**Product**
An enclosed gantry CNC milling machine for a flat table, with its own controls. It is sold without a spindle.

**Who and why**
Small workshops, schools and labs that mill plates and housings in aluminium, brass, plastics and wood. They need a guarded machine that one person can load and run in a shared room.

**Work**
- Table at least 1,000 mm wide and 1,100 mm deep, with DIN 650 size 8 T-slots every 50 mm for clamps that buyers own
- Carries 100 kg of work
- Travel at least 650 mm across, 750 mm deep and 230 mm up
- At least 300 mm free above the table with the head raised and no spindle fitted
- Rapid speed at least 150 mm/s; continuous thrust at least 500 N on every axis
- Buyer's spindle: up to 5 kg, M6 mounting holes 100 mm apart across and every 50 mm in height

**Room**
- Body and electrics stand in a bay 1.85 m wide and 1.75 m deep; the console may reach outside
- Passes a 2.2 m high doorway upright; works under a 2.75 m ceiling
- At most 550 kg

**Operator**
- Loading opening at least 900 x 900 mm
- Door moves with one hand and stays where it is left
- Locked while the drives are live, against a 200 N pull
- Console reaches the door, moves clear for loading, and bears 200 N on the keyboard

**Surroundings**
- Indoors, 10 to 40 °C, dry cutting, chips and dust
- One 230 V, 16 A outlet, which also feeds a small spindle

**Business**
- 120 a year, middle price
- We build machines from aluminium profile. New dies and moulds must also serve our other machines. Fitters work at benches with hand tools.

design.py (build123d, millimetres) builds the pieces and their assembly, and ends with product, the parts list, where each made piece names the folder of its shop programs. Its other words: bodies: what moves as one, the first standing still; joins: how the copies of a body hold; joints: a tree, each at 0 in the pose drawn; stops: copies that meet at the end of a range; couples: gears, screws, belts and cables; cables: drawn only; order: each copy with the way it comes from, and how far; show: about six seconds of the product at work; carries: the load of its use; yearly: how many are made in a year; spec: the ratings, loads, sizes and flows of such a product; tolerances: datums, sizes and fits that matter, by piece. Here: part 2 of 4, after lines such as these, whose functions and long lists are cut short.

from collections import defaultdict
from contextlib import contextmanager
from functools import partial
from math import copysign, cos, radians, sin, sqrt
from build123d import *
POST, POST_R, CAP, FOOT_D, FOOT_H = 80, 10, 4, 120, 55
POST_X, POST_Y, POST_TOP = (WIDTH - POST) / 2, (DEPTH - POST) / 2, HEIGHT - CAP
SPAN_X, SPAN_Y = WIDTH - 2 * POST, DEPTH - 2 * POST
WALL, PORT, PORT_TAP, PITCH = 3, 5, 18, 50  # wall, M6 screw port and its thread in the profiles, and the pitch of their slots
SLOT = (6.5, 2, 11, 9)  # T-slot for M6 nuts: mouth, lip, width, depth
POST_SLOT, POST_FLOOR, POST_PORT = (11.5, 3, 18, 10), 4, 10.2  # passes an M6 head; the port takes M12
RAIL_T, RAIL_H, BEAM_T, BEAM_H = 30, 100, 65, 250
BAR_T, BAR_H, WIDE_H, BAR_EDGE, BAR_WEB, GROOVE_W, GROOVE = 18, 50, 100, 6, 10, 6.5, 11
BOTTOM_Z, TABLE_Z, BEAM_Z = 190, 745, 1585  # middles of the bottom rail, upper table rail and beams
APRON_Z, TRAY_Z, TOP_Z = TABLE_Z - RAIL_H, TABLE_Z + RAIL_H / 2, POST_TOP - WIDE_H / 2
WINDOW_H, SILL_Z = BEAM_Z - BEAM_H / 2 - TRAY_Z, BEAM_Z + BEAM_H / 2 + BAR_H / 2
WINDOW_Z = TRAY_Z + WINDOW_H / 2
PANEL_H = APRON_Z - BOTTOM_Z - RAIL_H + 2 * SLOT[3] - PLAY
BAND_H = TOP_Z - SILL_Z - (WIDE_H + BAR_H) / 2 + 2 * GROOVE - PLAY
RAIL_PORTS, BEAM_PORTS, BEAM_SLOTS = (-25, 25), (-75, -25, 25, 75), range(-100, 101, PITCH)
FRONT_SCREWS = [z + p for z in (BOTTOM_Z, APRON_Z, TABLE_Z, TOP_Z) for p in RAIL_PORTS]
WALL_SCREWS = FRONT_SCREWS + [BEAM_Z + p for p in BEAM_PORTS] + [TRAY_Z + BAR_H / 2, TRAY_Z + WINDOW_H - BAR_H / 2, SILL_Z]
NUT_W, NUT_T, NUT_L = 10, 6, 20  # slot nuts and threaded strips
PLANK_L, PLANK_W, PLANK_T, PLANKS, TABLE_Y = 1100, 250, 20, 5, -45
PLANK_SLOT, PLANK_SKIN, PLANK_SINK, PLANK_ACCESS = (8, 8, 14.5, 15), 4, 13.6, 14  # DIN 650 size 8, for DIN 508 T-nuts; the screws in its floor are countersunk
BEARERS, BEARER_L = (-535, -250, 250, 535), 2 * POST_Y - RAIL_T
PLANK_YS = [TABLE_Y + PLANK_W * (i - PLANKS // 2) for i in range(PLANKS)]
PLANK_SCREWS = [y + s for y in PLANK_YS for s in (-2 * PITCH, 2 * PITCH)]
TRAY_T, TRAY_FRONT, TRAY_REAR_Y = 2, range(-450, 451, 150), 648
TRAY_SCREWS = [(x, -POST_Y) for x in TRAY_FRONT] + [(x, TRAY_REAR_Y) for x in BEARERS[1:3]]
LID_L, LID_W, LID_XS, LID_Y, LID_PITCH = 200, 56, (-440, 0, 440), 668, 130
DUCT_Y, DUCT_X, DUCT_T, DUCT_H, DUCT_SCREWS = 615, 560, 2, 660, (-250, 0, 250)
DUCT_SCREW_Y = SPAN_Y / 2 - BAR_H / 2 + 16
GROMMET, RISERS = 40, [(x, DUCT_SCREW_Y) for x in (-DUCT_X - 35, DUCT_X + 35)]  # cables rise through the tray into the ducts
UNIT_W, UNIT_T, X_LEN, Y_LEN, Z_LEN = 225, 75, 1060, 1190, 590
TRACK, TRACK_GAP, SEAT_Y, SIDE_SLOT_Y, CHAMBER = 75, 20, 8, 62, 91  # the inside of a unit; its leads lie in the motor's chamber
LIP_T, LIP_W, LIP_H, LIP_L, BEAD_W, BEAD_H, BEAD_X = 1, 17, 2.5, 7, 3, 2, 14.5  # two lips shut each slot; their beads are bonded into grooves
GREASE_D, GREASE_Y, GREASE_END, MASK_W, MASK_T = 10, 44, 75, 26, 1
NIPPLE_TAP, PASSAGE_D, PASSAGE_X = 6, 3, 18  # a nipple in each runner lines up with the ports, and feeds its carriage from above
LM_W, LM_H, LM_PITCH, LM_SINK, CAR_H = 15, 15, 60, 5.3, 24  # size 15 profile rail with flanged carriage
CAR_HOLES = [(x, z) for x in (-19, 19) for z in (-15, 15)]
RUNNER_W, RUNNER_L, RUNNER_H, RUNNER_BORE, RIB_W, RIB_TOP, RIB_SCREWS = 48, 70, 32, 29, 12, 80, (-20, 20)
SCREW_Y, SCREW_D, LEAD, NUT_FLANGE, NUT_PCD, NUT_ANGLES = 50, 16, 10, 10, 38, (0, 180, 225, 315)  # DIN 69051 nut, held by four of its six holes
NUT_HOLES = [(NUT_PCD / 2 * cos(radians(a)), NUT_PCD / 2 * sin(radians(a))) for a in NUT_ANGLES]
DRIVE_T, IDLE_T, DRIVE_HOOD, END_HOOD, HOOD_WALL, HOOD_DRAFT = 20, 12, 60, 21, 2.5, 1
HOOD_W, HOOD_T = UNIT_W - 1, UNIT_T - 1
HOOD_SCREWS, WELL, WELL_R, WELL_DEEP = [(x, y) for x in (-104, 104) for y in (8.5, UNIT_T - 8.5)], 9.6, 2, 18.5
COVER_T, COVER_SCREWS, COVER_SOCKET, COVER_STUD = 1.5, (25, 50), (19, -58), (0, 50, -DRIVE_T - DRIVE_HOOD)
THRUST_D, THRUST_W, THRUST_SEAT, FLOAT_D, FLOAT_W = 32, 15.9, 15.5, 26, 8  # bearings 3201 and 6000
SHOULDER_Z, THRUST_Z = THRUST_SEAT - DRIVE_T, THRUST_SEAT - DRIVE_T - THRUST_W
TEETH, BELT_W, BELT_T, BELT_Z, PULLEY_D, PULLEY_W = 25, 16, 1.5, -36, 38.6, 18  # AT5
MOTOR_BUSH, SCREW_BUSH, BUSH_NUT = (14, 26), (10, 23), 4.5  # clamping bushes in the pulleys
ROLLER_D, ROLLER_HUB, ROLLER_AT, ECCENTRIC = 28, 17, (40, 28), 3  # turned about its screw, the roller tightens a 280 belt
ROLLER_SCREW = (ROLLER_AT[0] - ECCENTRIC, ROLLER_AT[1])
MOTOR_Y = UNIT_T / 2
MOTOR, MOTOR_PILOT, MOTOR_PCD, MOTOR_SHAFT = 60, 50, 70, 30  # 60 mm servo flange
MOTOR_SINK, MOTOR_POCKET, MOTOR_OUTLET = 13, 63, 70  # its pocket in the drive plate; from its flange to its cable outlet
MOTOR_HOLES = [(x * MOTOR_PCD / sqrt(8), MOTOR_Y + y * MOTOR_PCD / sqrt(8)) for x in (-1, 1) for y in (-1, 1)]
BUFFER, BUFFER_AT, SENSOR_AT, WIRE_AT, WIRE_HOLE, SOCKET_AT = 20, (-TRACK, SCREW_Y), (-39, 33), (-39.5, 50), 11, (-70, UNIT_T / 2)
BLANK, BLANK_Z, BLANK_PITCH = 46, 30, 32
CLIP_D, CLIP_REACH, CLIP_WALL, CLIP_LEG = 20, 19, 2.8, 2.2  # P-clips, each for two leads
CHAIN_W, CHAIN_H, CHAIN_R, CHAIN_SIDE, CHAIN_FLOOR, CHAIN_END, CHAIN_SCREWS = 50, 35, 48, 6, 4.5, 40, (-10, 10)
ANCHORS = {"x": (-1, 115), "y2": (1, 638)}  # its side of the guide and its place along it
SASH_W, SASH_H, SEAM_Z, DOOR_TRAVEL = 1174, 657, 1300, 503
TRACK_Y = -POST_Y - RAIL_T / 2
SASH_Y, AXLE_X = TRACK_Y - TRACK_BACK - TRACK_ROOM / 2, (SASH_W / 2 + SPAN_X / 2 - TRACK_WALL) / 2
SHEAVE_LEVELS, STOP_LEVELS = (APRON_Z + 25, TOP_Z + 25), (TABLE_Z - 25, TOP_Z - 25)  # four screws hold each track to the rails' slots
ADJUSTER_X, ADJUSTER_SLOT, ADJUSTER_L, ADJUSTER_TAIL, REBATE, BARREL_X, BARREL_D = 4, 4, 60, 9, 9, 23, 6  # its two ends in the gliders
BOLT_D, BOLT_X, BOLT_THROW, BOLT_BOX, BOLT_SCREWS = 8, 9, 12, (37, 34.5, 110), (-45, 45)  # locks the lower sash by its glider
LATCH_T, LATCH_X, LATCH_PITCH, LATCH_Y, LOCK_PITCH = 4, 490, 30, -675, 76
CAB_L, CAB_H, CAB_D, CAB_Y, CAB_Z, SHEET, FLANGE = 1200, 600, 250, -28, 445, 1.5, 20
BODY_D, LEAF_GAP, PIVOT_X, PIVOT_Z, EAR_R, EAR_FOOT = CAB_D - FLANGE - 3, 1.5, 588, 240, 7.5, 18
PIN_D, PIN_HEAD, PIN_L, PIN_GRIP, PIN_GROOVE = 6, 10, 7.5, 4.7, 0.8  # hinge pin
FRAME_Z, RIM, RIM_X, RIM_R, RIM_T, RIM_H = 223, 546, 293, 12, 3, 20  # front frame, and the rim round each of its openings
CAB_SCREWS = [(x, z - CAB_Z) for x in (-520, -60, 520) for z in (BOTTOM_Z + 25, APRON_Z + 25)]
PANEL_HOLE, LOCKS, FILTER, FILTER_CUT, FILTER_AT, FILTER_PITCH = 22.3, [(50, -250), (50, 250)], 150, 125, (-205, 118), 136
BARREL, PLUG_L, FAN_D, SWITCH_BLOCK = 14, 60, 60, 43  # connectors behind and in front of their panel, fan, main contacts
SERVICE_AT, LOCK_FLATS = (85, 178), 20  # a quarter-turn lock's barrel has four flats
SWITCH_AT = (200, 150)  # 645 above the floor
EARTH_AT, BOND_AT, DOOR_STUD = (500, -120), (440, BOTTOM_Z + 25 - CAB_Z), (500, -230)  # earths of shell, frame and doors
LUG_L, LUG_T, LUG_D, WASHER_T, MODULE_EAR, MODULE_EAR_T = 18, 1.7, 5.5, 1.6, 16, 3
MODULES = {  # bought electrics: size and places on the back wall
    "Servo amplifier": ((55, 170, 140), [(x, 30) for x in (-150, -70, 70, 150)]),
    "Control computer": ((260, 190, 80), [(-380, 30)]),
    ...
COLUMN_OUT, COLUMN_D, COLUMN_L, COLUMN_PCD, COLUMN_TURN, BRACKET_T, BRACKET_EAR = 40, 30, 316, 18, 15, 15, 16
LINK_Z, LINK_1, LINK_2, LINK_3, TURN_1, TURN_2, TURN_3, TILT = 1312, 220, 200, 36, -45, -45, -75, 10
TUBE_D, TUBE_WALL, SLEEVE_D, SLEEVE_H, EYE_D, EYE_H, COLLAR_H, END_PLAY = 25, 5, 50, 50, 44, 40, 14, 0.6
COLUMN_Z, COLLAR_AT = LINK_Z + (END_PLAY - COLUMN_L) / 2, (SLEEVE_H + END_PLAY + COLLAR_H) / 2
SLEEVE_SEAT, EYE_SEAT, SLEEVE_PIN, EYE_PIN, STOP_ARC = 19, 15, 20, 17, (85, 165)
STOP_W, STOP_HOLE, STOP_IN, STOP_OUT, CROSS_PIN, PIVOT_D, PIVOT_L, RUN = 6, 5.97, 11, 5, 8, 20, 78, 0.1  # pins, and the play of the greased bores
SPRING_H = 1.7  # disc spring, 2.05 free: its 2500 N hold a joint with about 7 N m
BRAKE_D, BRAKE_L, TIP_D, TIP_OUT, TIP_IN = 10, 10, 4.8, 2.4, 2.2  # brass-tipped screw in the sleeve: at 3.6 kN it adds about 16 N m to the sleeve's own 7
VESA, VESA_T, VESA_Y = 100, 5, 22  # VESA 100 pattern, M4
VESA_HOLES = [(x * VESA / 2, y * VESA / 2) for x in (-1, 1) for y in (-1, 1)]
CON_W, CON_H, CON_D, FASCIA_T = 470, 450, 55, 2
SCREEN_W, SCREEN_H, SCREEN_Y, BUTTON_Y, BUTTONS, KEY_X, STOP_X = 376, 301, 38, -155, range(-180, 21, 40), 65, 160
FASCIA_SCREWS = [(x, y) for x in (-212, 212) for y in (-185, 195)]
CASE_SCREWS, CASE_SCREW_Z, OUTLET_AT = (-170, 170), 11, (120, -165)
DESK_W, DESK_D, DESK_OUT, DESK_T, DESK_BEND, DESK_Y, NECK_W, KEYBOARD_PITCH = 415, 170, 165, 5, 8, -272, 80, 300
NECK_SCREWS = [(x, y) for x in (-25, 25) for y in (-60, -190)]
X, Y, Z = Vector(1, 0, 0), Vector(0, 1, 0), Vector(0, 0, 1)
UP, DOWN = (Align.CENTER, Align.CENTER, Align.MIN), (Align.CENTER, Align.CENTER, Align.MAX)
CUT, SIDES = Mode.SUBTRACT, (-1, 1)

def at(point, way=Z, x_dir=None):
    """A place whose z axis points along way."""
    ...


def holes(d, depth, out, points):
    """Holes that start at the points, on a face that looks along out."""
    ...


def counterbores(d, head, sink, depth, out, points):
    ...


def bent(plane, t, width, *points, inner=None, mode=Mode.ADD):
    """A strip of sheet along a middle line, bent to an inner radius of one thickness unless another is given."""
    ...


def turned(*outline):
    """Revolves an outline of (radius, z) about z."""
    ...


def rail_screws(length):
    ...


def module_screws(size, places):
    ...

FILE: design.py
def filter_screws():
    return [(FILTER_AT[0] + s * FILTER_PITCH / 2, FILTER_AT[1] + t * FILTER_PITCH / 2) for s in SIDES for t in SIDES]

def make_cabinet_end(side):
    """Welded into the shell by three flanges; two of them run on as hinge ears. side 1 is the rear one."""
    x, y, m, out = side * (CAB_L / 2 - SHEET / 2), CAB_H / 2 - 1.5 * SHEET, 1.5 * SHEET, side * CAB_L / 2
    inner, start = out - side * FLANGE * 1.5, 3 * SHEET + 1
    with BuildPart() as end:
        bent(Plane.XY.offset((start + BODY_D) / 2), SHEET, BODY_D - start, (inner, -y), (x, -y), (x, y), (inner, y))
        bent(Plane.XZ, SHEET, CAB_H - 2 * start, (inner, m), (x, m), (x, BODY_D))
        for s in SIDES:
            with BuildSketch(Plane.XZ.offset(s * y)):
                with Locations((side * PIVOT_X, PIVOT_Z)):
                    Circle(EAR_R)
                    Polygon((side * EAR_R, 0), (side * EAR_R, BODY_D - PIVOT_Z), (-side * EAR_FOOT, BODY_D - PIVOT_Z), (-side * EAR_R, 0), align=None)
                    Circle(3.15, mode=CUT)
            extrude(amount=SHEET / 2, both=True)
        with Locations((out, *FILTER_AT)):
            Box(10, FILTER_CUT, FILTER_CUT, mode=CUT)
        holes(4.5, SHEET, side * X, [(out, *p) for p in filter_screws()])
        holes(PANEL_HOLE, SHEET, side * X, [(out, *(SWITCH_AT if side > 0 else SERVICE_AT))])
    return end.part


def make_cabinet_frame():
    """Seam-welded into the body, which it shuts but for an opening behind each door."""
    with BuildPart() as frame:
        with BuildSketch():
            RectangleRounded(CAB_L - 2 * SHEET, CAB_H - 4 * SHEET, 2)
            Rectangle(CAB_L - 3 * FLANGE, CAB_H - 2 * SHEET)
            with GridLocations(2 * RIM_X, 1, 2, 1):
                RectangleRounded(RIM - RIM_T, RIM - RIM_T, RIM_R - RIM_T / 2, mode=CUT)
        extrude(amount=-SHEET)
    return frame.part


def make_rim(width, height):
    """Round an opening: the steel rim, which keeps chips and drips out, and the gasket that shuts on it."""
    with BuildPart() as rim:
        with BuildSketch():
            RectangleRounded(RIM + width, RIM + width, RIM_R + width / 2)
            RectangleRounded(RIM - width, RIM - width, RIM_R - width / 2, mode=CUT)
        extrude(amount=height)
    return rim.part


def make_cabinet_door(side):
    """The rear door (side 1) has the locks, and shuts on a lip of the front one."""
    z, back, m = CAB_D - SHEET / 2, CAB_D - FLANGE, SHEET / 2
    hinge, meet, y = side * (CAB_L / 2 - m), side * (LEAF_GAP + m), CAB_H / 2 + 0.5 - m
    flat = CAB_L / 2 - LEAF_GAP - 6 * SHEET
    with BuildPart() as door:
        bent(Plane.YZ.offset((hinge + meet) / 2), SHEET, flat, (-y, back), (-y, z), (y, z), (y, back))
        bent(Plane.XZ, SHEET, CAB_H - 8, (hinge, back), (hinge, z), (0.5 * hinge, z))
        lip = [(meet, back)] if side > 0 else [(meet, back - 1), (14, back - 1)]
        bent(Plane.XZ, SHEET, CAB_H - 8, (0.5 * hinge, z), (meet, z), *lip)
        holes(6.3, 2 * CAB_H, Y, [(side * PIVOT_X, CAB_H, PIVOT_Z)])
        for x, y in LOCKS if side > 0 else []:
            with BuildSketch(Plane((x, y, CAB_D))):
                Circle(PANEL_HOLE / 2)
                Rectangle(LOCK_FLATS + 0.3, LOCK_FLATS + 0.3, mode=Mode.INTERSECT)
            extrude(amount=-SHEET, mode=CUT)
    return door.part


def make_hinge_pin():
    with BuildPart() as pin:
        Cylinder(PIN_HEAD / 2, SHEET, align=UP)
        Cylinder(PIN_D / 2, PIN_L, align=DOWN)
        chamfer(pin.edges().sort_by(Axis.Z)[0], 0.5)
        with Locations((0, 0, -PIN_GRIP)):  # groove for a DIN 6799 clip, size 5
            Cylinder(PIN_D / 2, PIN_GROOVE, align=DOWN, mode=CUT)
            Cylinder(2.5, PIN_GROOVE, align=DOWN)
    return pin.part


# ======== Swing arm and console
def make_arm_bracket():
    """From the post's corner, which lies toward -x and +y."""
    e, reach = BRACKET_EAR, COLUMN_OUT + 25
    with BuildPart() as bracket:
        with BuildSketch() as outline:
            Polygon((0, 0), (-52, 0), (-52, -e), (-26, -e), (8, -reach), (45, -reach), (reach, -45), (reach, -8), (e, 26), (e, 52), (0, 52), align=None)
            for corner in ((0, 0), (-26, -e), (e, 26)):
                fillet(outline.vertices().sort_by_distance(corner)[0], 6)
        extrude(amount=BRACKET_T)
        with Locations((COLUMN_OUT, -COLUMN_OUT)):
            with PolarLocations(COLUMN_PCD / 2, 2, COLUMN_TURN):
                Hole(6.6 / 2)
        holes(6.6, e, -Y, [(-POST / 2, -e, BRACKET_T / 2)])
        holes(6.6, e, X, [(e, POST / 2, BRACKET_T / 2)])
    return bracket.part


def make_column():
    with BuildPart() as column:
        Cylinder(COLUMN_D / 2, COLUMN_L, align=UP)
        for z, out in ((0, -Z), (COLUMN_L, Z)):
            holes(6, PORT_TAP, out, [(s * COLUMN_PCD / 2, 0, z) for s in SIDES])
        holes(CROSS_PIN, COLUMN_D, X, [(COLUMN_D / 2, 0, COLUMN_L / 2 + s * COLLAR_AT) for s in SIDES])
    return column.part


def make_collar():
    with BuildPart() as collar:
        Cylinder(SLEEVE_D / 2, COLLAR_H)
        Hole((COLUMN_D + RUN) / 2)
        holes(CROSS_PIN, SLEEVE_D, X, [(SLEEVE_D / 2, 0, 0)])
        holes(STOP_HOLE, COLLAR_H, Z, [(0, s * SLEEVE_PIN, COLLAR_H / 2) for s in SIDES])
    return collar.part

def knuckle(d, height, bore, seat, stop_r=None):
    """A hub with a socket for a tube along +x; the stop pins of the hub below run in the two arcs of its underside."""
    with BuildPart() as hub:
        Cylinder(d / 2, height)
        Hole(bore / 2)
        holes(TUBE_D + 0.2, d / 2 - seat, X, [(d / 2, 0, 0)])
        if stop_r:
            with BuildSketch(Plane.XY.offset(-height / 2)):
                with BuildLine(mode=Mode.PRIVATE) as arc:
                    CenterArc((0, 0), stop_r, STOP_ARC[0], STOP_ARC[1] - STOP_ARC[0])
                with PolarLocations(0, 2):
                    SlotArc(arc.edge(), STOP_W + 0.4)
            extrude(amount=STOP_OUT + 0.5, mode=CUT)
    return hub.part


def make_sleeve():
    with BuildPart() as sleeve:
        add(knuckle(SLEEVE_D, SLEEVE_H, COLUMN_D + RUN, SLEEVE_SEAT, SLEEVE_PIN))
        holes(BRAKE_D, SLEEVE_D / 2, -X, [(-SLEEVE_D / 2, 0, 0)])
    return sleeve.part


def make_upper_eye():
    return knuckle(EYE_D, EYE_H, PIVOT_D + RUN, EYE_SEAT, EYE_PIN)


def make_lower_eye():
    with BuildPart() as eye:
        add(knuckle(EYE_D, EYE_H, PIVOT_D + RUN, EYE_SEAT))
        holes(STOP_HOLE, STOP_IN + 1, Z, [(0, s * EYE_PIN, EYE_H / 2) for s in SIDES])
    return eye.part


def make_pivot():
    """Welded into a lower eye; it ends below the top of the upper one, so that its screw can set the spring."""
    with BuildPart() as pivot:
        Cylinder(PIVOT_D / 2, PIVOT_L)
        holes(12, 22, Z, [(0, 0, PIVOT_L / 2)])
    return pivot.part

def make_arm_tube(start, end, tilt=0):
    with BuildPart() as tube:
        with BuildSketch(Plane.YZ.offset(start)):
            Circle(TUBE_D / 2)
            Circle(TUBE_D / 2 - TUBE_WALL, mode=CUT)
        extrude(amount=end - start + 5)
        split(bisect_by=Plane((end, 0, 0), z_dir=(cos(radians(tilt)), 0, sin(radians(tilt)))), keep=Keep.BOTTOM)
    return tube.part


def make_vesa_plate():
    with BuildPart() as plate:
        with BuildSketch() as outline:
            RectangleRounded(VESA + 18, VESA + 18, 8)
            with PolarLocations(VESA / 2 + 42, 4):
                Circle(50, mode=CUT)
            with Locations(*VESA_HOLES):
                Circle(2.5, mode=CUT)
            Circle(5, mode=CUT)  # vents the welded tube
        extrude(amount=VESA_T)
    return plate.part


def console_openings():
    with Locations((0, SCREEN_Y)):
        RectangleRounded(SCREEN_W + 2, SCREEN_H + 2, 2, mode=CUT)
    with Locations(*[(x, BUTTON_Y) for x in (*BUTTONS, KEY_X, STOP_X)]):
        Circle(PANEL_HOLE / 2, mode=CUT)


def make_console_case():
    x, y, z = CON_W / 2 - SHEET / 2, CON_H / 2 - SHEET / 2, CON_D - SHEET / 2
    with BuildPart() as case:
        bent(Plane.XZ, SHEET, CON_H - 4 * SHEET, (-x, 0), (-x, z), (x, z), (x, 0))
        bent(Plane.YZ, SHEET, CON_W - 4 * SHEET, (-y, 0), (-y, z), (y, z), (y, 0))
        with BuildSketch(Plane.XY.offset(CON_D)):
            with Locations((0, SCREEN_Y)):
                RectangleRounded(SCREEN_W + 2, SCREEN_H + 2, 2)
        extrude(amount=-SHEET, mode=CUT)
        holes(PANEL_HOLE, SHEET, Z, [(x, BUTTON_Y, CON_D) for x in (*BUTTONS, KEY_X, STOP_X)])
        holes(2.7, SHEET, Z, [(*p, CON_D) for p in FASCIA_SCREWS])
        for s in SIDES:
            holes(4, SHEET, s * X, [(s * CON_W / 2, y, CASE_SCREW_Z) for y in CASE_SCREWS])
    return case.part


def make_console_back():
    x, m = CON_W / 2 - 1.5 * SHEET, SHEET / 2
    with BuildPart() as back:
        bent(Plane.XZ, SHEET, CON_H - 2 * SHEET - 1, (-x, FLANGE), (-x, m), (x, m), (x, FLANGE))
        holes(4.5, SHEET, -Z, [(x, y + VESA_Y) for x, y in VESA_HOLES])
        holes(6.6, SHEET, -Z, NECK_SCREWS)
        holes(PANEL_HOLE, SHEET, -Z, [OUTLET_AT])
        for s in SIDES:
            holes(2.7, SHEET, s * X, [(s * (CON_W / 2 - SHEET), y, CASE_SCREW_Z) for y in CASE_SCREWS])
    return back.part


def make_fascia():
    with BuildPart() as fascia:
        with BuildSketch():
            with Locations((0, 5)):
                RectangleRounded(CON_W - 30, CON_H - 50, 4)
            console_openings()
            with Locations(*FASCIA_SCREWS):
                Circle(2, mode=CUT)
        extrude(amount=FASCIA_T)
    return fascia.part


DESK = Pos(0, DESK_Y, -DESK_T / 2) * Rot(X=TILT - 90) * Pos(0, -DESK_OUT, DESK_T / 2)  # middle of the level desk's top


def make_keyboard_desk():
    """Its neck ends in a pad that the VESA screws clamp, so that a hand on the desk bears on the arm and not on the thin back."""
    with BuildPart() as desk:
        with BuildSketch():
            with Locations((0, VESA_Y)):
                RectangleRounded(VESA + 18, VESA + 18, 8)
        extrude(amount=-DESK_T)
        bent(Plane.YZ, DESK_T, NECK_W, (0, -DESK_T / 2), (DESK_Y, -DESK_T / 2), (DESK_Y - DESK_OUT * sin(radians(TILT)), DESK_OUT * cos(radians(TILT)) - DESK_T / 2), inner=DESK_BEND)
        with BuildSketch(Plane(DESK)):
            RectangleRounded(DESK_W, DESK_D, 6)
            with GridLocations(KEYBOARD_PITCH, 1, 2, 1):
                Circle(2.5, mode=CUT)
        extrude(amount=-DESK_T)
        holes(6.6, DESK_T, Z, NECK_SCREWS)
        holes(5, DESK_T, Z, [(x, y + VESA_Y) for x, y in VESA_HOLES])
    return desk.part


# ======== Bought parts, to their outer sizes
HEADS = {"ISO4762": {4: (7, 4, 3), 5: (8.5, 5, 4), 6: (10, 6, 5), 12: (18, 12, 10)}, "ISO7380": {4: (7.6, 2.2, 2.5), 6: (10.5, 3.3, 4)},
         "TAPPING": {3.5: (6.6, 2.9, 2)}}  # diameter, height, socket


def make_screw(standard, d, length):
    dk, k, socket = HEADS[standard][d]
    top = [(dk / 2, 0.9 * k), (0.45 * dk, k)] if standard == "ISO4762" else [(dk / 2, 0.15 * k), (0.43 * dk, 0.5 * k), (0.24 * dk, k)]
    with BuildPart() as screw:
        turned((0, -length), (0.4 * d, -length), (d / 2, 0.1 * d - length), (d / 2, 0), (dk / 2, 0), *top, (0, k))
        with BuildSketch(Plane.XY.offset(k)):
            RegularPolygon(socket / 2, 6, major_radius=False)
        extrude(amount=-0.55 * k, mode=CUT)
    return screw.part


def make_countersunk_screw():
    with BuildPart() as screw:
        turned((0, -14), (2.4, -14), (3, -13.4), (3, -3.72), (6.72, 0), (0, 0))
        with BuildSketch():
            RegularPolygon(2, 6, major_radius=False)
        extrude(amount=-2.2, mode=CUT)
    return screw.part


def make_set_screw():
    with BuildPart() as screw:
        turned((0, -6), (2.4, -6), (3, -5.4), (3, 0), (0, 0))
        with BuildSketch():
            RegularPolygon(1.5, 6, major_radius=False)
        extrude(amount=-2.3, mode=CUT)
    return screw.part


def make_ring(bore, outside, height):
    with BuildPart() as ring:
        Cylinder(outside / 2, height, align=UP)
        if bore:
            Hole(bore / 2)
    return ring.part


def make_turned(*outline):
    with BuildPart() as part:
        turned(*outline)
    return part.part


def make_thrust_ring():
    """The outer ring, with the shields, which lie back from its faces."""
    r, land = THRUST_D / 2, FLOAT_D / 2
    return make_turned((9.1, 0.5), (land, 0.5), (land, 0), (r, 0), (r, THRUST_W), (land, THRUST_W), (land, THRUST_W - 0.5), (9.1, THRUST_W - 0.5))


def make_disc_spring():
    return make_turned((11.6, 0), (12.5, 0), (12.5, 1.5), (7, SPRING_H), (6.1, SPRING_H), (6.1, SPRING_H - 1.5))


def make_clinch_nut():
    return make_turned((2, -0.9), (2.7, -0.9), (2.7, 0), (3.95, 0), (3.95, 2), (2, 2))


def make_spring_pin():
    with BuildPart() as pin:
        Cylinder(CROSS_PIN / 2, SLEEVE_D, align=DOWN)
        chamfer(pin.edges().filter_by(GeomType.CIRCLE), 1.8, 0.75)
        Hole(CROSS_PIN / 2 - 1.5)
        Box(0.96, CROSS_PIN, SLEEVE_D, align=(Align.CENTER, Align.MAX, Align.MAX), mode=CUT)
    return pin.part


def make_p_clip():
    r, reach = CLIP_D / 2 + CLIP_WALL, CLIP_REACH
    with BuildPart() as clip:
        with Locations((-reach, 0)):
            Box(reach + 7.5, 15, CLIP_LEG, align=(Align.MIN, Align.CENTER, Align.MIN))
        with Locations(at((-reach, 0, r), Y)):
            Cylinder(r, 17.4)
            Hole(CLIP_D / 2)
        Hole(3.2)
    return clip.part


def make_brake_screw():
    """From the end of its tip."""
    with BuildPart() as screw:
        with Locations((0, 0, TIP_OUT)):
            Cylinder(BRAKE_D / 2, BRAKE_L - TIP_OUT, align=UP)
            chamfer(screw.edges().filter_by(GeomType.CIRCLE), 0.9)
            Cylinder(TIP_D / 2, TIP_IN, align=UP, mode=CUT)
        with BuildSketch(Plane.XY.offset(BRAKE_L)):
            RegularPolygon(BRAKE_D / 4, 6, major_radius=False)
        extrude(amount=-4, mode=CUT)
    return screw.part


def make_brake_tip():
    with BuildPart() as tip:
        Cylinder(TIP_D / 2, TIP_OUT + TIP_IN, align=UP)
        chamfer(tip.edges().sort_by(Axis.Z)[0], 0.08 * TIP_D)
    return tip.part


def make_nut(d, flats, height):
    with BuildPart() as nut:
        with BuildSketch():
            RegularPolygon(flats / 2, 6, major_radius=False)
            Circle(d / 2, mode=CUT)
        extrude(amount=height)
    return nut.part


def make_slot_nut(width=NUT_W):
    with BuildPart() as nut:
        Box(NUT_L, width, NUT_T, align=DOWN)
        Hole(3)
    return nut.part


def make_clip(groove, outside, t):
    with BuildPart() as clip:
        add(make_ring(groove, outside, t))
        Box(outside, 0.82 * groove, t, align=(Align.MIN, Align.CENTER, Align.MIN), mode=CUT)
    return clip.part


def make_circlip():
    with BuildPart() as clip:
        with BuildSketch():
            with Locations((0, 0.36)):
                Circle(6.24)
            with Locations((0, -3)):
                Rectangle(8.4, 5.1, align=DOWN[1:])
            Circle(8.1, mode=Mode.INTERSECT)
            Circle(4.8, mode=CUT)
            Rectangle(2.4, 9, align=DOWN[1:], mode=CUT)
            with Locations((-2.7, -6), (2.7, -6)):
                Circle(0.75, mode=CUT)
        extrude(amount=1)
    return clip.part


def make_lip(length):
    """From the middle of its slot."""
    flank, inward = RIB_W / 2 + 0.05, (Align.MIN, Align.MAX)
    with BuildPart() as lip:
        with BuildSketch():
            with Locations((TRACK_GAP / 2, LIP_H)):
                Rectangle(LIP_W - TRACK_GAP / 2, LIP_H, align=inward)
            with Locations((flank, LIP_H)):
                Rectangle(LIP_W - flank, LIP_T, align=inward)
                Rectangle(LIP_T, LIP_L, align=inward)
            with Locations((BEAD_X, 0)):
                Rectangle(BEAD_W, BEAD_H, align=DOWN[1:])
        extrude(amount=length / 2, both=True)
    return lip.part


def make_grease_nipple():
    with BuildPart() as nipple:
        add(make_nut(2, 7, 3))
        Cylinder(3, NIPPLE_TAP - 1, align=DOWN)
        Hole(1)
    return nipple.part


def make_foot():
    with BuildPart() as foot:
        turned((0, 0), (FOOT_D / 2, 0), (FOOT_D / 2, 10), (FOOT_D / 2 - 6, 15), (20, 24), (0, 24))
        with Locations((0, 0, 24)):
            add(make_nut(1, 14, 12))
            Cylinder(6, FOOT_H - 24 + 38, align=UP)
    return foot.part


def lm_section(play=0):
    w, n = LM_W / 2 + play, 5.5 + play
    with BuildSketch() as section:
        Polygon((0, 0), (w, 0), (w, 6.8), (n, 8.7), (n, 10.2), (w, 12), (w, LM_H + play), (0, LM_H + play), align=None)
        mirror(about=Plane.YZ)
    return section.sketch


def make_profile_rail(length):
    with BuildPart() as rail:
        extrude(Pos(Z=5) * lm_section(), amount=length - 10, dir=Z)
        counterbores(4.5, 7.5, LM_SINK, LM_H, Y, [(0, LM_H, z) for z in rail_screws(length)])
    return rail.part


def make_carriage():
    with BuildPart() as carriage:
        with Locations((0, 13.9)):
            Box(32, 19.2, 61.4)
        with Locations((0, CAR_H)):
            Box(47, 8.9, 39.4, align=(Align.CENTER, Align.MAX, Align.CENTER))
        extrude(lm_section(0.05), amount=31, both=True, mode=CUT)
        holes(5, 8.9, Y, [(x, CAR_H, z) for x, z in CAR_HOLES])
        holes(PASSAGE_D, 4, Y, [(0, CAR_H, 0)])
    return carriage.part


def make_ball_screw(length):
    """Ends as ordered: 12 journal with M12 x 1 and a pulley seat of 10; 10 journal with a groove for a DIN 471 ring."""
    r, far, tip = SCREW_D / 2, length + 2, BELT_Z - PULLEY_W / 2 - 2
    clip, nut = far + FLOAT_W, BELT_Z + PULLEY_W / 2
    return make_turned((0, tip), (5, tip), (5, nut), (6, nut), (6, SHOULDER_Z), (r, SHOULDER_Z), (r, far), (5, far), (5, clip), (4.8, clip), (4.8, clip + 1.1),
                       (5, clip + 1.1), (5, clip + 3), (0, clip + 3))


def make_ball_nut():
    with BuildPart() as nut:
        Cylinder(24, NUT_FLANGE, align=UP)
        Box(48, 40, NUT_FLANGE, align=UP, mode=Mode.INTERSECT)
        Cylinder(14, 47, align=DOWN)
        with Locations(at((RUNNER_W / 2 + 3, GREASE_Y - SCREW_Y, NUT_FLANGE / 2), X)):  # its own grease nipple
            Cylinder(3, 6, align=DOWN)
        Hole(SCREW_D / 2)
        holes(5.5, NUT_FLANGE, -Z, NUT_HOLES)
    return nut.part


def make_motor(length):
    with BuildPart() as motor:
        Box(MOTOR, MOTOR, length, align=UP)
        chamfer(motor.edges().filter_by(Axis.Z), 4)
        Cylinder(MOTOR_PILOT / 2, 3, align=DOWN)
        with Locations((-MOTOR / 2, WIRE_AT[1] - MOTOR_Y, MOTOR_OUTLET)):
            Box(10, 16, 30, align=(Align.MAX, Align.CENTER, Align.MIN))
        holes(14.1, 40, -Z, [(0, 0, -3)])
        holes(5, 14, -Z, [(x, y - MOTOR_Y) for x, y in MOTOR_HOLES])
    return motor.part


def make_motor_shaft():
    with BuildPart() as shaft:
        with Locations((0, 0, -MOTOR_SHAFT)):
            Cylinder(7, MOTOR_SHAFT + 36.9, align=UP)
    return shaft.part


def make_pulley(bore):
    """AT5, about the middle of its teeth, with one flange on its +z face."""
    with BuildPart() as pulley:
        Cylinder(PULLEY_D / 2, PULLEY_W)
        with PolarLocations(PULLEY_D / 2, TEETH):
            Box(2.2, 2.7, PULLEY_W, mode=CUT)
        with Locations((0, 0, PULLEY_W / 2)):
            Cylinder(21, 0.8, align=DOWN)
        Hole(bore / 2)
    return pulley.part


def make_clamping_bush(bore, outside):
    with BuildPart() as bush:
        Cylinder(outside / 2, PULLEY_W)
        with Locations((0, 0, -PULLEY_W / 2 - BUSH_NUT)):
            add(make_nut(bore, outside - 4, BUSH_NUT))
        Hole(bore / 2)
        Box(outside, 1, PULLEY_W, align=(Align.MIN, Align.CENTER, Align.CENTER), mode=CUT)
    return bush.part


def make_roller_hub():
    """From the drive plate, about its screw."""
    foot = -BELT_Z - PULLEY_W / 2 - DRIVE_T
    with BuildPart() as hub:
        Cylinder(6, foot, align=DOWN)
        with Locations((ECCENTRIC, 0, -foot)):
            Cylinder(ROLLER_HUB / 2, PULLEY_W, align=DOWN)
        Hole(3.2)
    return hub.part


def make_belt():
    with BuildSketch() as inside:
        for centre, d in (((0, MOTOR_Y), PULLEY_D), ((TRACK, SCREW_Y), PULLEY_D), (ROLLER_AT, ROLLER_D)):
            with Locations(centre):
                Circle(d / 2)
        make_hull()
    with BuildPart() as belt:
        with BuildSketch():
            offset(inside.sketch, BELT_T)
            add(inside.sketch, mode=CUT)
        extrude(amount=BELT_W / 2, both=True)
    return belt.part


def make_chain_end():
    """x runs along the chain, and y up from its plate."""
    with BuildPart() as end:
        Box(CHAIN_END, CHAIN_H, CHAIN_W, align=(Align.CENTER, Align.MIN, Align.CENTER))
        with Locations((0, CHAIN_H)):
            Box(CHAIN_END, CHAIN_H - CHAIN_FLOOR, CHAIN_W - 2 * CHAIN_SIDE, align=(Align.CENTER, Align.MAX, Align.CENTER), mode=CUT)
        holes(4.5, CHAIN_FLOOR, -Y, [(0, 0, z) for z in CHAIN_SCREWS])
    return end.part


def make_stud_part(d, height, stud, stud_l):
    """A round body on a face, with a stud in it: buffer, push button."""
    with BuildPart() as part:
        Cylinder(d / 2, height, align=UP)
        Cylinder(stud / 2, stud_l, align=DOWN)
    return part.part


def make_hole_plug():
    r = GREASE_D / 2
    with BuildPart() as plug:
        turned((0, 0), (r - 1, 0), (r - 1, -9), (r - 0.5, -9), (r + 0.3, -WALL - 0.5), (r + 0.3, -WALL), (r - 0.05, -WALL), (r - 0.05, 0), (6.5, 0), (6.5, 1.5), (0, 1.5))
        with PolarLocations(r, 4):
            with Locations((0, 0, -1)):
                Box(r, 1.4, 8, align=DOWN, mode=CUT)
    return plug.part


def make_grommet():
    lip = 2.2
    with BuildPart() as grommet:
        with Locations((0, 0, -lip / 2), (0, 0, TRAY_T + lip / 2)):
            Cylinder(GROMMET / 2 + 4, lip)
        fillet(grommet.edges(), 0.4 * lip)
        Cylinder(GROMMET / 2, TRAY_T, align=UP)
        Hole(GROMMET / 2 - 4)
    return grommet.part


def make_earth_lug():
    with BuildPart() as lug:
        add(make_ring(6.4, 10, LUG_T))
        with Locations((4, 0, 0)):
            Box(LUG_L - 4, 5, LUG_T, align=(Align.MIN, Align.CENTER, Align.MIN))
        with Locations(at((LUG_L, 0, LUG_D / 2), X)):
            Cylinder(LUG_D / 2 - 0.01, 8, align=DOWN)
    return lug.part


def make_panel_part(width, height, depth, knob=None, behind=BARREL):
    """A box in front of a panel on an M22 barrel; knob: (diameter, height) of what stands on it."""
    with BuildPart() as part:
        Box(width, height, depth, align=UP)
        fillet(part.edges().filter_by(Axis.Z), 4)
        Cylinder(11, behind, align=DOWN)
        if knob:
            Cylinder(knob[0] / 2, depth + knob[1], align=UP)
    return part.part


def make_angled_socket():
    with BuildPart() as socket:
        add(make_panel_part(34, 34, 3, (26, 24)))
        with Locations(at((0, 0, 15), Y)):
            Cylinder(11.5, 40, align=UP)
    return socket.part


def make_stop_head():
    """From the face of its panel, like the contacts."""
    with BuildPart() as head:
        with Locations((0, 0, 20)):
            Cylinder(20, 19, align=UP)
            fillet(head.edges().group_by(Axis.Z)[-1], 9.5)
            Cylinder(9, 9, align=DOWN)
    return head.part


def make_stop_contacts():
    with BuildPart() as contacts:
        with Locations((0, 0, -13)):
            Box(29.5, 29.5, 6, align=DOWN)
            Box(19.7, 38, 34, align=DOWN)
    return contacts.part


def make_conduit_outlet():
    with BuildPart() as outlet:
        with BuildSketch(Plane.YZ):
            Polygon((-45, 0), (60, 0), (10, 45), (-45, 45), align=None)
        extrude(amount=28, both=True)
        Cylinder(11, 12, align=DOWN)
        with Locations(at((0, -45, 23), -Y)):
            Cylinder(15, 80, align=UP)
            with Locations(*[(0, 0, z) for z in range(6, 80, 8)]):
                Cylinder(18, 4)
    return outlet.part


def make_lock_housing():
    with BuildPart() as housing:
        add(make_panel_part(32, 36, 5, behind=18))
        with PolarLocations(LOCK_FLATS / 2, 4):
            Box(2, LOCK_FLATS, 18, align=(Align.MIN, Align.CENTER, Align.MAX), mode=CUT)
        Hole(7.05)
    return housing.part


def make_lock_cam():
    """Its bevelled edges draw the door on to its gasket."""
    grip, ramp = CAB_D - FRAME_Z + SHEET, (3, 6)
    with BuildPart() as cam:
        with BuildSketch(Plane.XY.offset(-grip)):
            SlotCenterPoint((16, 0), (32, 0), 18)
        extrude(amount=-4)
        face = cam.faces().sort_by(Axis.Z)[-1]
        chamfer(face.edges(), *ramp[::-1], reference=face)
        with Locations((0, 0, 4)):
            Cylinder(7, grip + 8, align=DOWN)
            Box(3, 9, 6, mode=CUT)
    return cam.part


def make_filter(depth):
    with BuildPart() as vent:
        Box(FILTER, FILTER, 10, align=UP)
        Box(FILTER_CUT - 1, FILTER_CUT - 1, depth, align=DOWN)
        with Locations(*[(0, y, 10) for y in range(-55, 56, 11)]):
            Box(FILTER - 26, 5, 8, mode=CUT)  # louvres
        with GridLocations(FILTER_PITCH, FILTER_PITCH, 2, 2):
            Cylinder(2, 8, align=UP, mode=CUT)
    return vent.part

def make_module(name):
    size = MODULES[name][0]
    with BuildPart() as module:
        Box(*size, align=UP)
        Box(size[0], size[1] + 2 * MODULE_EAR, MODULE_EAR_T, align=UP)
        holes(4.5, MODULE_EAR_T, -Z, module_screws(size, [(0, 0)]))
    return module.part


def make_interlock():
    with BuildPart() as lock:
        with Locations((0, -10, 0)):
            Box(100, 70, 37, align=UP)
        with Locations((0, 25, LATCH_Y + POST_Y - RAIL_T / 2)):
            Box(48, 62, 2 * LATCH_T, mode=CUT)
        holes(6.6, 37, -Z, [(s * LOCK_PITCH / 2, 0) for s in SIDES])
    return lock.part


def make_bolt_housing():
    """From the post (x = 0) and its slot (y = 0), about the height of the bolt."""
    width, depth, height = BOLT_BOX
    front = TRACK_Y + POST_Y + 0.5
    with BuildPart() as housing:
        with Locations((0, front, 0)):
            Box(width, depth, height, align=(Align.MAX, Align.MIN, Align.CENTER))
        holes(BOLT_D + 0.1, 30, -Y, [((SASH_W - SPAN_X) / 2 + BOLT_X, front, 0)])
        holes(6.6, width, X, [(0, 0, z) for z in BOLT_SCREWS])
    return housing.part

def make_rope_adjuster():
    """From the underside of its glider."""
    sleeve = ADJUSTER_L - ADJUSTER_TAIL - 20
    return make_turned((0, -ADJUSTER_TAIL), (1.5, -ADJUSTER_TAIL), (1.5, sleeve), (1.8, sleeve), (1.8, sleeve + 20), (0, sleeve + 20))


def make_monitor():
    with BuildPart() as monitor:
        with Locations((0, SCREEN_Y, 12)):
            Box(SCREEN_W + 20, SCREEN_H + 20, CON_D - 14, align=UP)
            Box(SCREEN_W, SCREEN_H, CON_D + FASCIA_T - 12.5, align=UP)
        with Locations(*[(x, y + VESA_Y, SHEET) for x, y in VESA_HOLES]):
            Cylinder(6, 11, align=UP)
            Cylinder(2, 11, align=UP, mode=CUT)
    return monitor.part


def make_keyboard():
    with BuildPart() as keyboard:
        Box(DESK_W - 35, DESK_D - 35, 12, align=UP)
        with Locations((0, 0, 12)):
            with GridLocations(19, 19, 19, 6):
                Box(16, 16, 4, align=UP)
        holes(4, 9, -Z, [(s * KEYBOARD_PITCH / 2, 0) for s in SIDES])
    return keyboard.part


# ======== Where each copy goes, in the order of assembly
PLACES, BODIES, STEPS = defaultdict(list), defaultdict(list), [[]]
JOINS, JOINTS, COUPLES, STOPS, CABLES = [], [], [], [], []


def point(place, p=(0, 0, 0)):
    return (place * Pos(p)).position


def direction(place, way=Z):
    return point(place, way) - point(place)


def put(name, *places, frame=Pos(), on="frame", way=Z, travel=80, joined=False, **more):
    """Copies of a piece, each coming along its own axis way; joined: in one step with what was put last."""
    names = []
    for place in places:
        PLACES[name].append(frame * place)
        names.append(f"{name}-{len(PLACES[name])}")
        BODIES[on].append(names[-1])
        step = {"put": [], "from": [round(v, 5) for v in direction(frame * place, way)], "travel": travel, **more}
        if not joined and (len(names) == 1 or step["from"] != STEPS[-1][-1]["from"]):
            STEPS[-1].append(step)
        STEPS[-1][-1]["put"].append(names[-1])
    return names


@contextmanager
def group(name, way, travel, **more):
    """What is put inside is built aside, and then comes from way."""
    STEPS.append([])
    yield
    steps = STEPS.pop()
    STEPS[-1] += [{"group": name, "steps": steps}, {"put": ["@" + name], "from": way, "travel": travel, **more}]


def hinge(name, on, place, way=Z, **more):
    JOINTS.append({"name": name, "type": "hinge", "on": on, "moves": name, "at": point(place), "axis": direction(place, way), **more})


def wall_frame(x, y):
    """In the middle of a wall at the floor: x outward, y up, z along it."""
    out = Vector(x, y).normalized()
    return at((x, y, 0), out.cross(Z), out)


FLAT, OVER = Rot(Y=90), Rot(Z=180)  # a sheet in a wall; a bar with its groove down


def slot_nuts(fit, places, travel, name="Slot nut"):
    """places lie on the profile's face, with x along the slot; the nuts slide in from +x, the farthest first."""
    lip = POST_SLOT[1] if name == "Post nut" else SLOT[1]
    for place in places:
        fit(name, place * Pos(Z=-lip), way=X, travel=travel)


def stand_post(name, x, y, turn, way):
    place = Pos(x, y) * Rot(Z=turn)
    with group(f"{name} at {x:.0f}", way, 200):
        put(name, place)
        with group(f"foot at {x:.0f}, {y:.0f}", -Z, 60):
            put("Foot", place)
            put("Foot locknut", place * Pos(Z=FOOT_H - 10.8))


def post_screws(frame, z, heights):
    seat = z + (POST_SLOT[3] + POST_FLOOR) * (1 if z > 0 else -1)
    put("Screw M6x25", *[at((0, h, seat), Z * z) for h in heights], frame=frame, travel=100)


def glaze(fit, kind, upright, width, height, middle):
    """A pane with a seal pushed on to each edge, for an opening of that size."""
    fit(f"{kind} pane", Pos(0, middle) * FLAT, way=Y)
    fit(f"{kind} seal", Pos(0, middle - height / 2), Pos(0, middle + height / 2) * OVER, way=-Y)
    fit(upright, *[at((0, middle, s * width / 2), s * Y, X) for s in SIDES], way=-Y)


def lower_wall(frame, kind, way):
    fit = partial(put, frame=frame, way=way)
    fit(f"{kind} rail", Pos(0, BOTTOM_Z), Pos(0, APRON_Z))
    fit("Cross rail" if kind == "End" else "Side rail", Pos(0, TABLE_Z))
    fit(f"{kind} panel", Pos(0, BOTTOM_Z + RAIL_H / 2 - SLOT[3] + PANEL_H / 2) * FLAT, way=-X * way.Z, travel=1500)


def side_beam(beam, s):
    """Its Y unit is set parallel to it and bolted on at the bench."""
    tag = "y2" if s > 0 else "y"
    with group(f"{tag} beam", -Y, 80):
        put("Side beam", beam)
        with group(f"{tag} unit", -s * X, 100):
            build_unit(tag, "Y", Y_UNITS[s], "frame", "gantry")
        mount_screws(beam, "frame")


def upper_wall(frame, kind, span, way):
    fit = partial(put, frame=frame, way=way)
    with group(f"window at {tuple(point(frame))}", direction(frame, way), 1500):
        glaze(fit, kind, "Upright seal", span - 2 * BAR_H, WINDOW_H - 2 * BAR_H, WINDOW_Z)
        fit(f"{kind} window rail", Pos(0, TRAY_Z + BAR_H / 2), way=-Y)
        for s in SIDES:
            fit("Duct upright" if kind == "Side" and s != way.Z else "Window upright", at((0, WINDOW_Z, s * (span - BAR_H) / 2), s * Y, X), way=-Y)
        fit(f"{kind} window rail", Pos(0, TRAY_Z + WINDOW_H - BAR_H / 2) * OVER, way=-Y)
        for t in SIDES:
            seat = WINDOW_Z + t * (WINDOW_H - BAR_H + BAR_WEB) / 2
            fit("Screw M6x40", *[at((0, seat, s * (span - BAR_H) / 2), t * Y) for s in SIDES], way=Z)
    if kind == "Side":
        side_beam(frame * Pos(0, BEAM_Z), int(way.Z))
    else:
        fit("End beam", Pos(0, BEAM_Z))
    fit(f"{kind} sill", Pos(0, SILL_Z))
    fit(f"{kind} top rail", Pos(0, TOP_Z) * OVER)
    fit(f"{kind} band", Pos(0, SILL_Z + BAR_H / 2 - GROOVE + BAND_H / 2) * FLAT, way=-X * way.Z, travel=1500)


def build_frame():
    rear, front = wall_frame(0, POST_Y), wall_frame(0, -POST_Y)
    stand_post("Rear post", -POST_X, POST_Y, -90, Z)
    lower_wall(rear, "End", Z)
    upper_wall(rear, "End", SPAN_X, Z)
    stand_post("Rear post", POST_X, POST_Y, 180, X)
    for s in SIDES:
        post_screws(rear, s * SPAN_X / 2, WALL_SCREWS)
    for s in SIDES:
        side = wall_frame(s * POST_X, 0)
        lower_wall(side, "Side", s * Z)
        upper_wall(side, "Side", SPAN_Y, s * Z)
        post_screws(side, -s * SPAN_Y / 2, WALL_SCREWS)
    for x, y in sorted(CAB_SCREWS + [BOND_AT], reverse=True):
        slot_nuts(put, [at((POST_X + RAIL_T / 2, CAB_Y + x, CAB_Z + y), X, -Y)], 1400, "Earthing nut" if (x, y) == BOND_AT else "Slot nut")
    put("Bearer", *[at((x, 0, TABLE_Z), -Y, X) for x in BEARERS])
    put("Bearer strip", *[at((x, 0, TRAY_Z - SLOT[1]), -Y, X) for x in BEARERS], travel=1400)
    put("Tray", Pos(Z=TRAY_Z), way=-Y, travel=1500)
    with group("front wall", -Y, 200):
        stand_post("Front left post", -POST_X, -POST_Y, 0, Z)
        lower_wall(front, "End", -Z)
        put("End rail", Pos(0, TOP_Z), frame=front, way=-Z)
        put("Tray strip", Pos(0, TRAY_Z - SLOT[1]), frame=front, way=-Z, travel=1300)
        slot_nuts(put, [at((s * AXLE_X, TRACK_Y, z), -Y, X) for s in SIDES for z in SHEAVE_LEVELS + STOP_LEVELS], 1300)
        slot_nuts(put, [at((LATCH_X + s * LOCK_PITCH / 2, TRACK_Y + RAIL_T, TOP_Z + 25), Y, X) for s in SIDES], 300)
        stand_post("Front right post", POST_X, -POST_Y, 90, X)
        slot_nuts(put, [DOOR_LOCK * at((0, 0, z), -X, Z) for z in BOLT_SCREWS], 800, "Post nut")
        for s in SIDES:
            post_screws(front, s * SPAN_X / 2, FRONT_SCREWS)
    for s in SIDES:
        post_screws(wall_frame(s * POST_X, 0), s * SPAN_Y / 2, WALL_SCREWS)
        put("Screw M6x35", *[at((x, s * (POST_Y + RAIL_T / 2 - SLOT[3]), TABLE_Z + z), s * Y) for x in BEARERS for z in RAIL_PORTS])


def build_table():
    top = TRAY_Z + TRAY_T
    put("Button screw M6x10, thread lock", *[Pos(x, y, top) for x, y in TRAY_SCREWS])
    JOINS.extend([grommet, "Tray-1", "snap"] for grommet in put("Grommet", *[Pos(x, y, TRAY_Z) for x, y in RISERS], travel=30))
    for s in SIDES:
        put("Duct", Pos(Z=WINDOW_Z) * Rot(Y=90 - 90 * s), way=-X - Y)
        put("Tapping screw", *[at((s * (POST_X - BAR_T / 2 - DUCT_T), DUCT_SCREW_Y, WINDOW_Z + z), -s * X) for z in DUCT_SCREWS], travel=150)
    for y in PLANK_YS:
        put("Plank", at((0, y, top), X, Y), way=Y, path=[Z * 100, -Y * 1500])
    put("Countersunk screw M6x14", *[Pos(x, y, top + PLANK_T - PLANK_SLOT[3] - 0.08) for x in BEARERS for y in PLANK_SCREWS])
    put("Cable lid", *[Pos(x, LID_Y, top) for x in LID_XS])
    put("Tapping screw", *[Pos(x + s * LID_PITCH / 2, LID_Y, top + TRAY_T) for x in LID_XS for s in SIDES])


def panel_mount(fit, name, place, t):
    names = fit(name, place)
    fit("Panel nut", place * Pos(Z=-t) * Rot(X=180), travel=45)
    return names


def earth_lug(fit, place):
    """A lug and its lock washer; gives the place of the nut or screw head."""
    fit("Earth lug", place)
    fit("Lock washer", place * Pos(Z=LUG_T))
    return place * Pos(Z=LUG_T + WASHER_T)


def earth_stud(fit, place, sheet):
    """Pressed into a sheet from its outer face, which lies at place."""
    JOINS.append([*fit("Earth stud", place, way=-Z, travel=20), *sheet, "press"])
    fit("Nut M6", earth_lug(fit, place * Pos(Z=SHEET)))


def unit_hoods(fit, tag, frame, length):
    flip, side = Rot(Y=180), 1 if tag == "y2" else -1
    if tag in ("y", "y2"):
        with group(f"{tag} cover", direction(frame, Y), 100):
            earth_stud(fit, at(COVER_STUD, Z, side * X), fit("Right drive cover" if side > 0 else "Left drive cover", Pos()))
            panel_mount(fit, "Motor socket", at((side * (UNIT_W / 2 + COVER_T), *COVER_SOCKET), side * X, Y), COVER_T)
        fit("Button screw M4x8, nylon patch", *[at((s * (UNIT_W / 2 + COVER_T), y, -DRIVE_T / 2), s * X) for s in SIDES for y in COVER_SCREWS])
    else:
        hood = Pos(0, UNIT_T / 2, -DRIVE_T) * flip
        with group(f"{tag} hood", direction(frame, -Z), 100):
            fit("Drive hood", hood)
            panel_mount(fit, "Angled socket" if tag == "x" else "Motor socket", hood * Pos(-SOCKET_AT[0], 0, DRIVE_HOOD), HOOD_WALL)
            blank = hood * Pos(X=HOOD_W / 2) * Rot(Y=-HOOD_DRAFT) * Pos(Z=BLANK_Z) * FLAT
            fit("Blanking plate", blank)
            fit("Button screw M4x10, nylon patch", *[blank * Pos(0, s * BLANK_PITCH / 2, 1) for s in SIDES])
            fit("Lock nut M4", *[blank * Pos(0, s * BLANK_PITCH / 2, -HOOD_WALL) * flip for s in SIDES], travel=20)
        fit("Screw M4x50, nylon patch", *[Pos(x, y, WELL_DEEP - DRIVE_HOOD - DRIVE_T) * flip for x, y in HOOD_SCREWS])
    fit("End hood", Pos(0, UNIT_T / 2, length + IDLE_T))
    fit("Button screw M4x12, nylon patch", *[Pos(x, y, length + IDLE_T + END_HOOD - WELL_DEEP) for x, y in HOOD_SCREWS])


def belt_drive(tag, frame, base, shaft, screw):
    """The belt slips on from outside while its roller is turned back; gives both pulleys and the belt."""
    fit, back, flip = partial(put, frame=frame, on=base), direction(frame, -Z), Rot(Y=180)

    def pulley(name, place, turn, journal):
        ride = partial(put, frame=frame, on=f"{tag} {name.lower()}")
        with group(f"{tag} {name.lower()} pulley", back, 40):
            wheel, bush = ride(f"{name} pulley", place * turn), ride(f"{name} bush", place, way=-Z)
        JOINS.extend([*bush, other, "clamp"] for other in wheel + journal)
        return wheel

    driver = pulley("Motor", Pos(0, MOTOR_Y, BELT_Z), Pos(), shaft)
    fit("Roller hub", Pos(*ROLLER_SCREW, -DRIVE_T), way=-Z)
    put("Roller", Pos(*ROLLER_AT, BELT_Z - PULLEY_W / 2 + 0.5), frame=frame, on=f"{tag} roller", joined=True)
    hinge(f"{tag} roller", base, frame * Pos(*ROLLER_AT, BELT_Z))
    fit("Button screw M6x35", Pos(*ROLLER_SCREW, BELT_Z - PULLEY_W / 2) * flip)
    belt = fit("Belt", Pos(Z=BELT_Z), way=-Z)
    return pulley("Screw", Pos(TRACK, SCREW_Y, BELT_Z), flip, screw) + driver, belt[0]


def chain_plate(tag):
    """Its place in the unit."""
    side, z = ANCHORS[tag]
    return at((side * UNIT_W / 2, 0, z), side * X, Y)
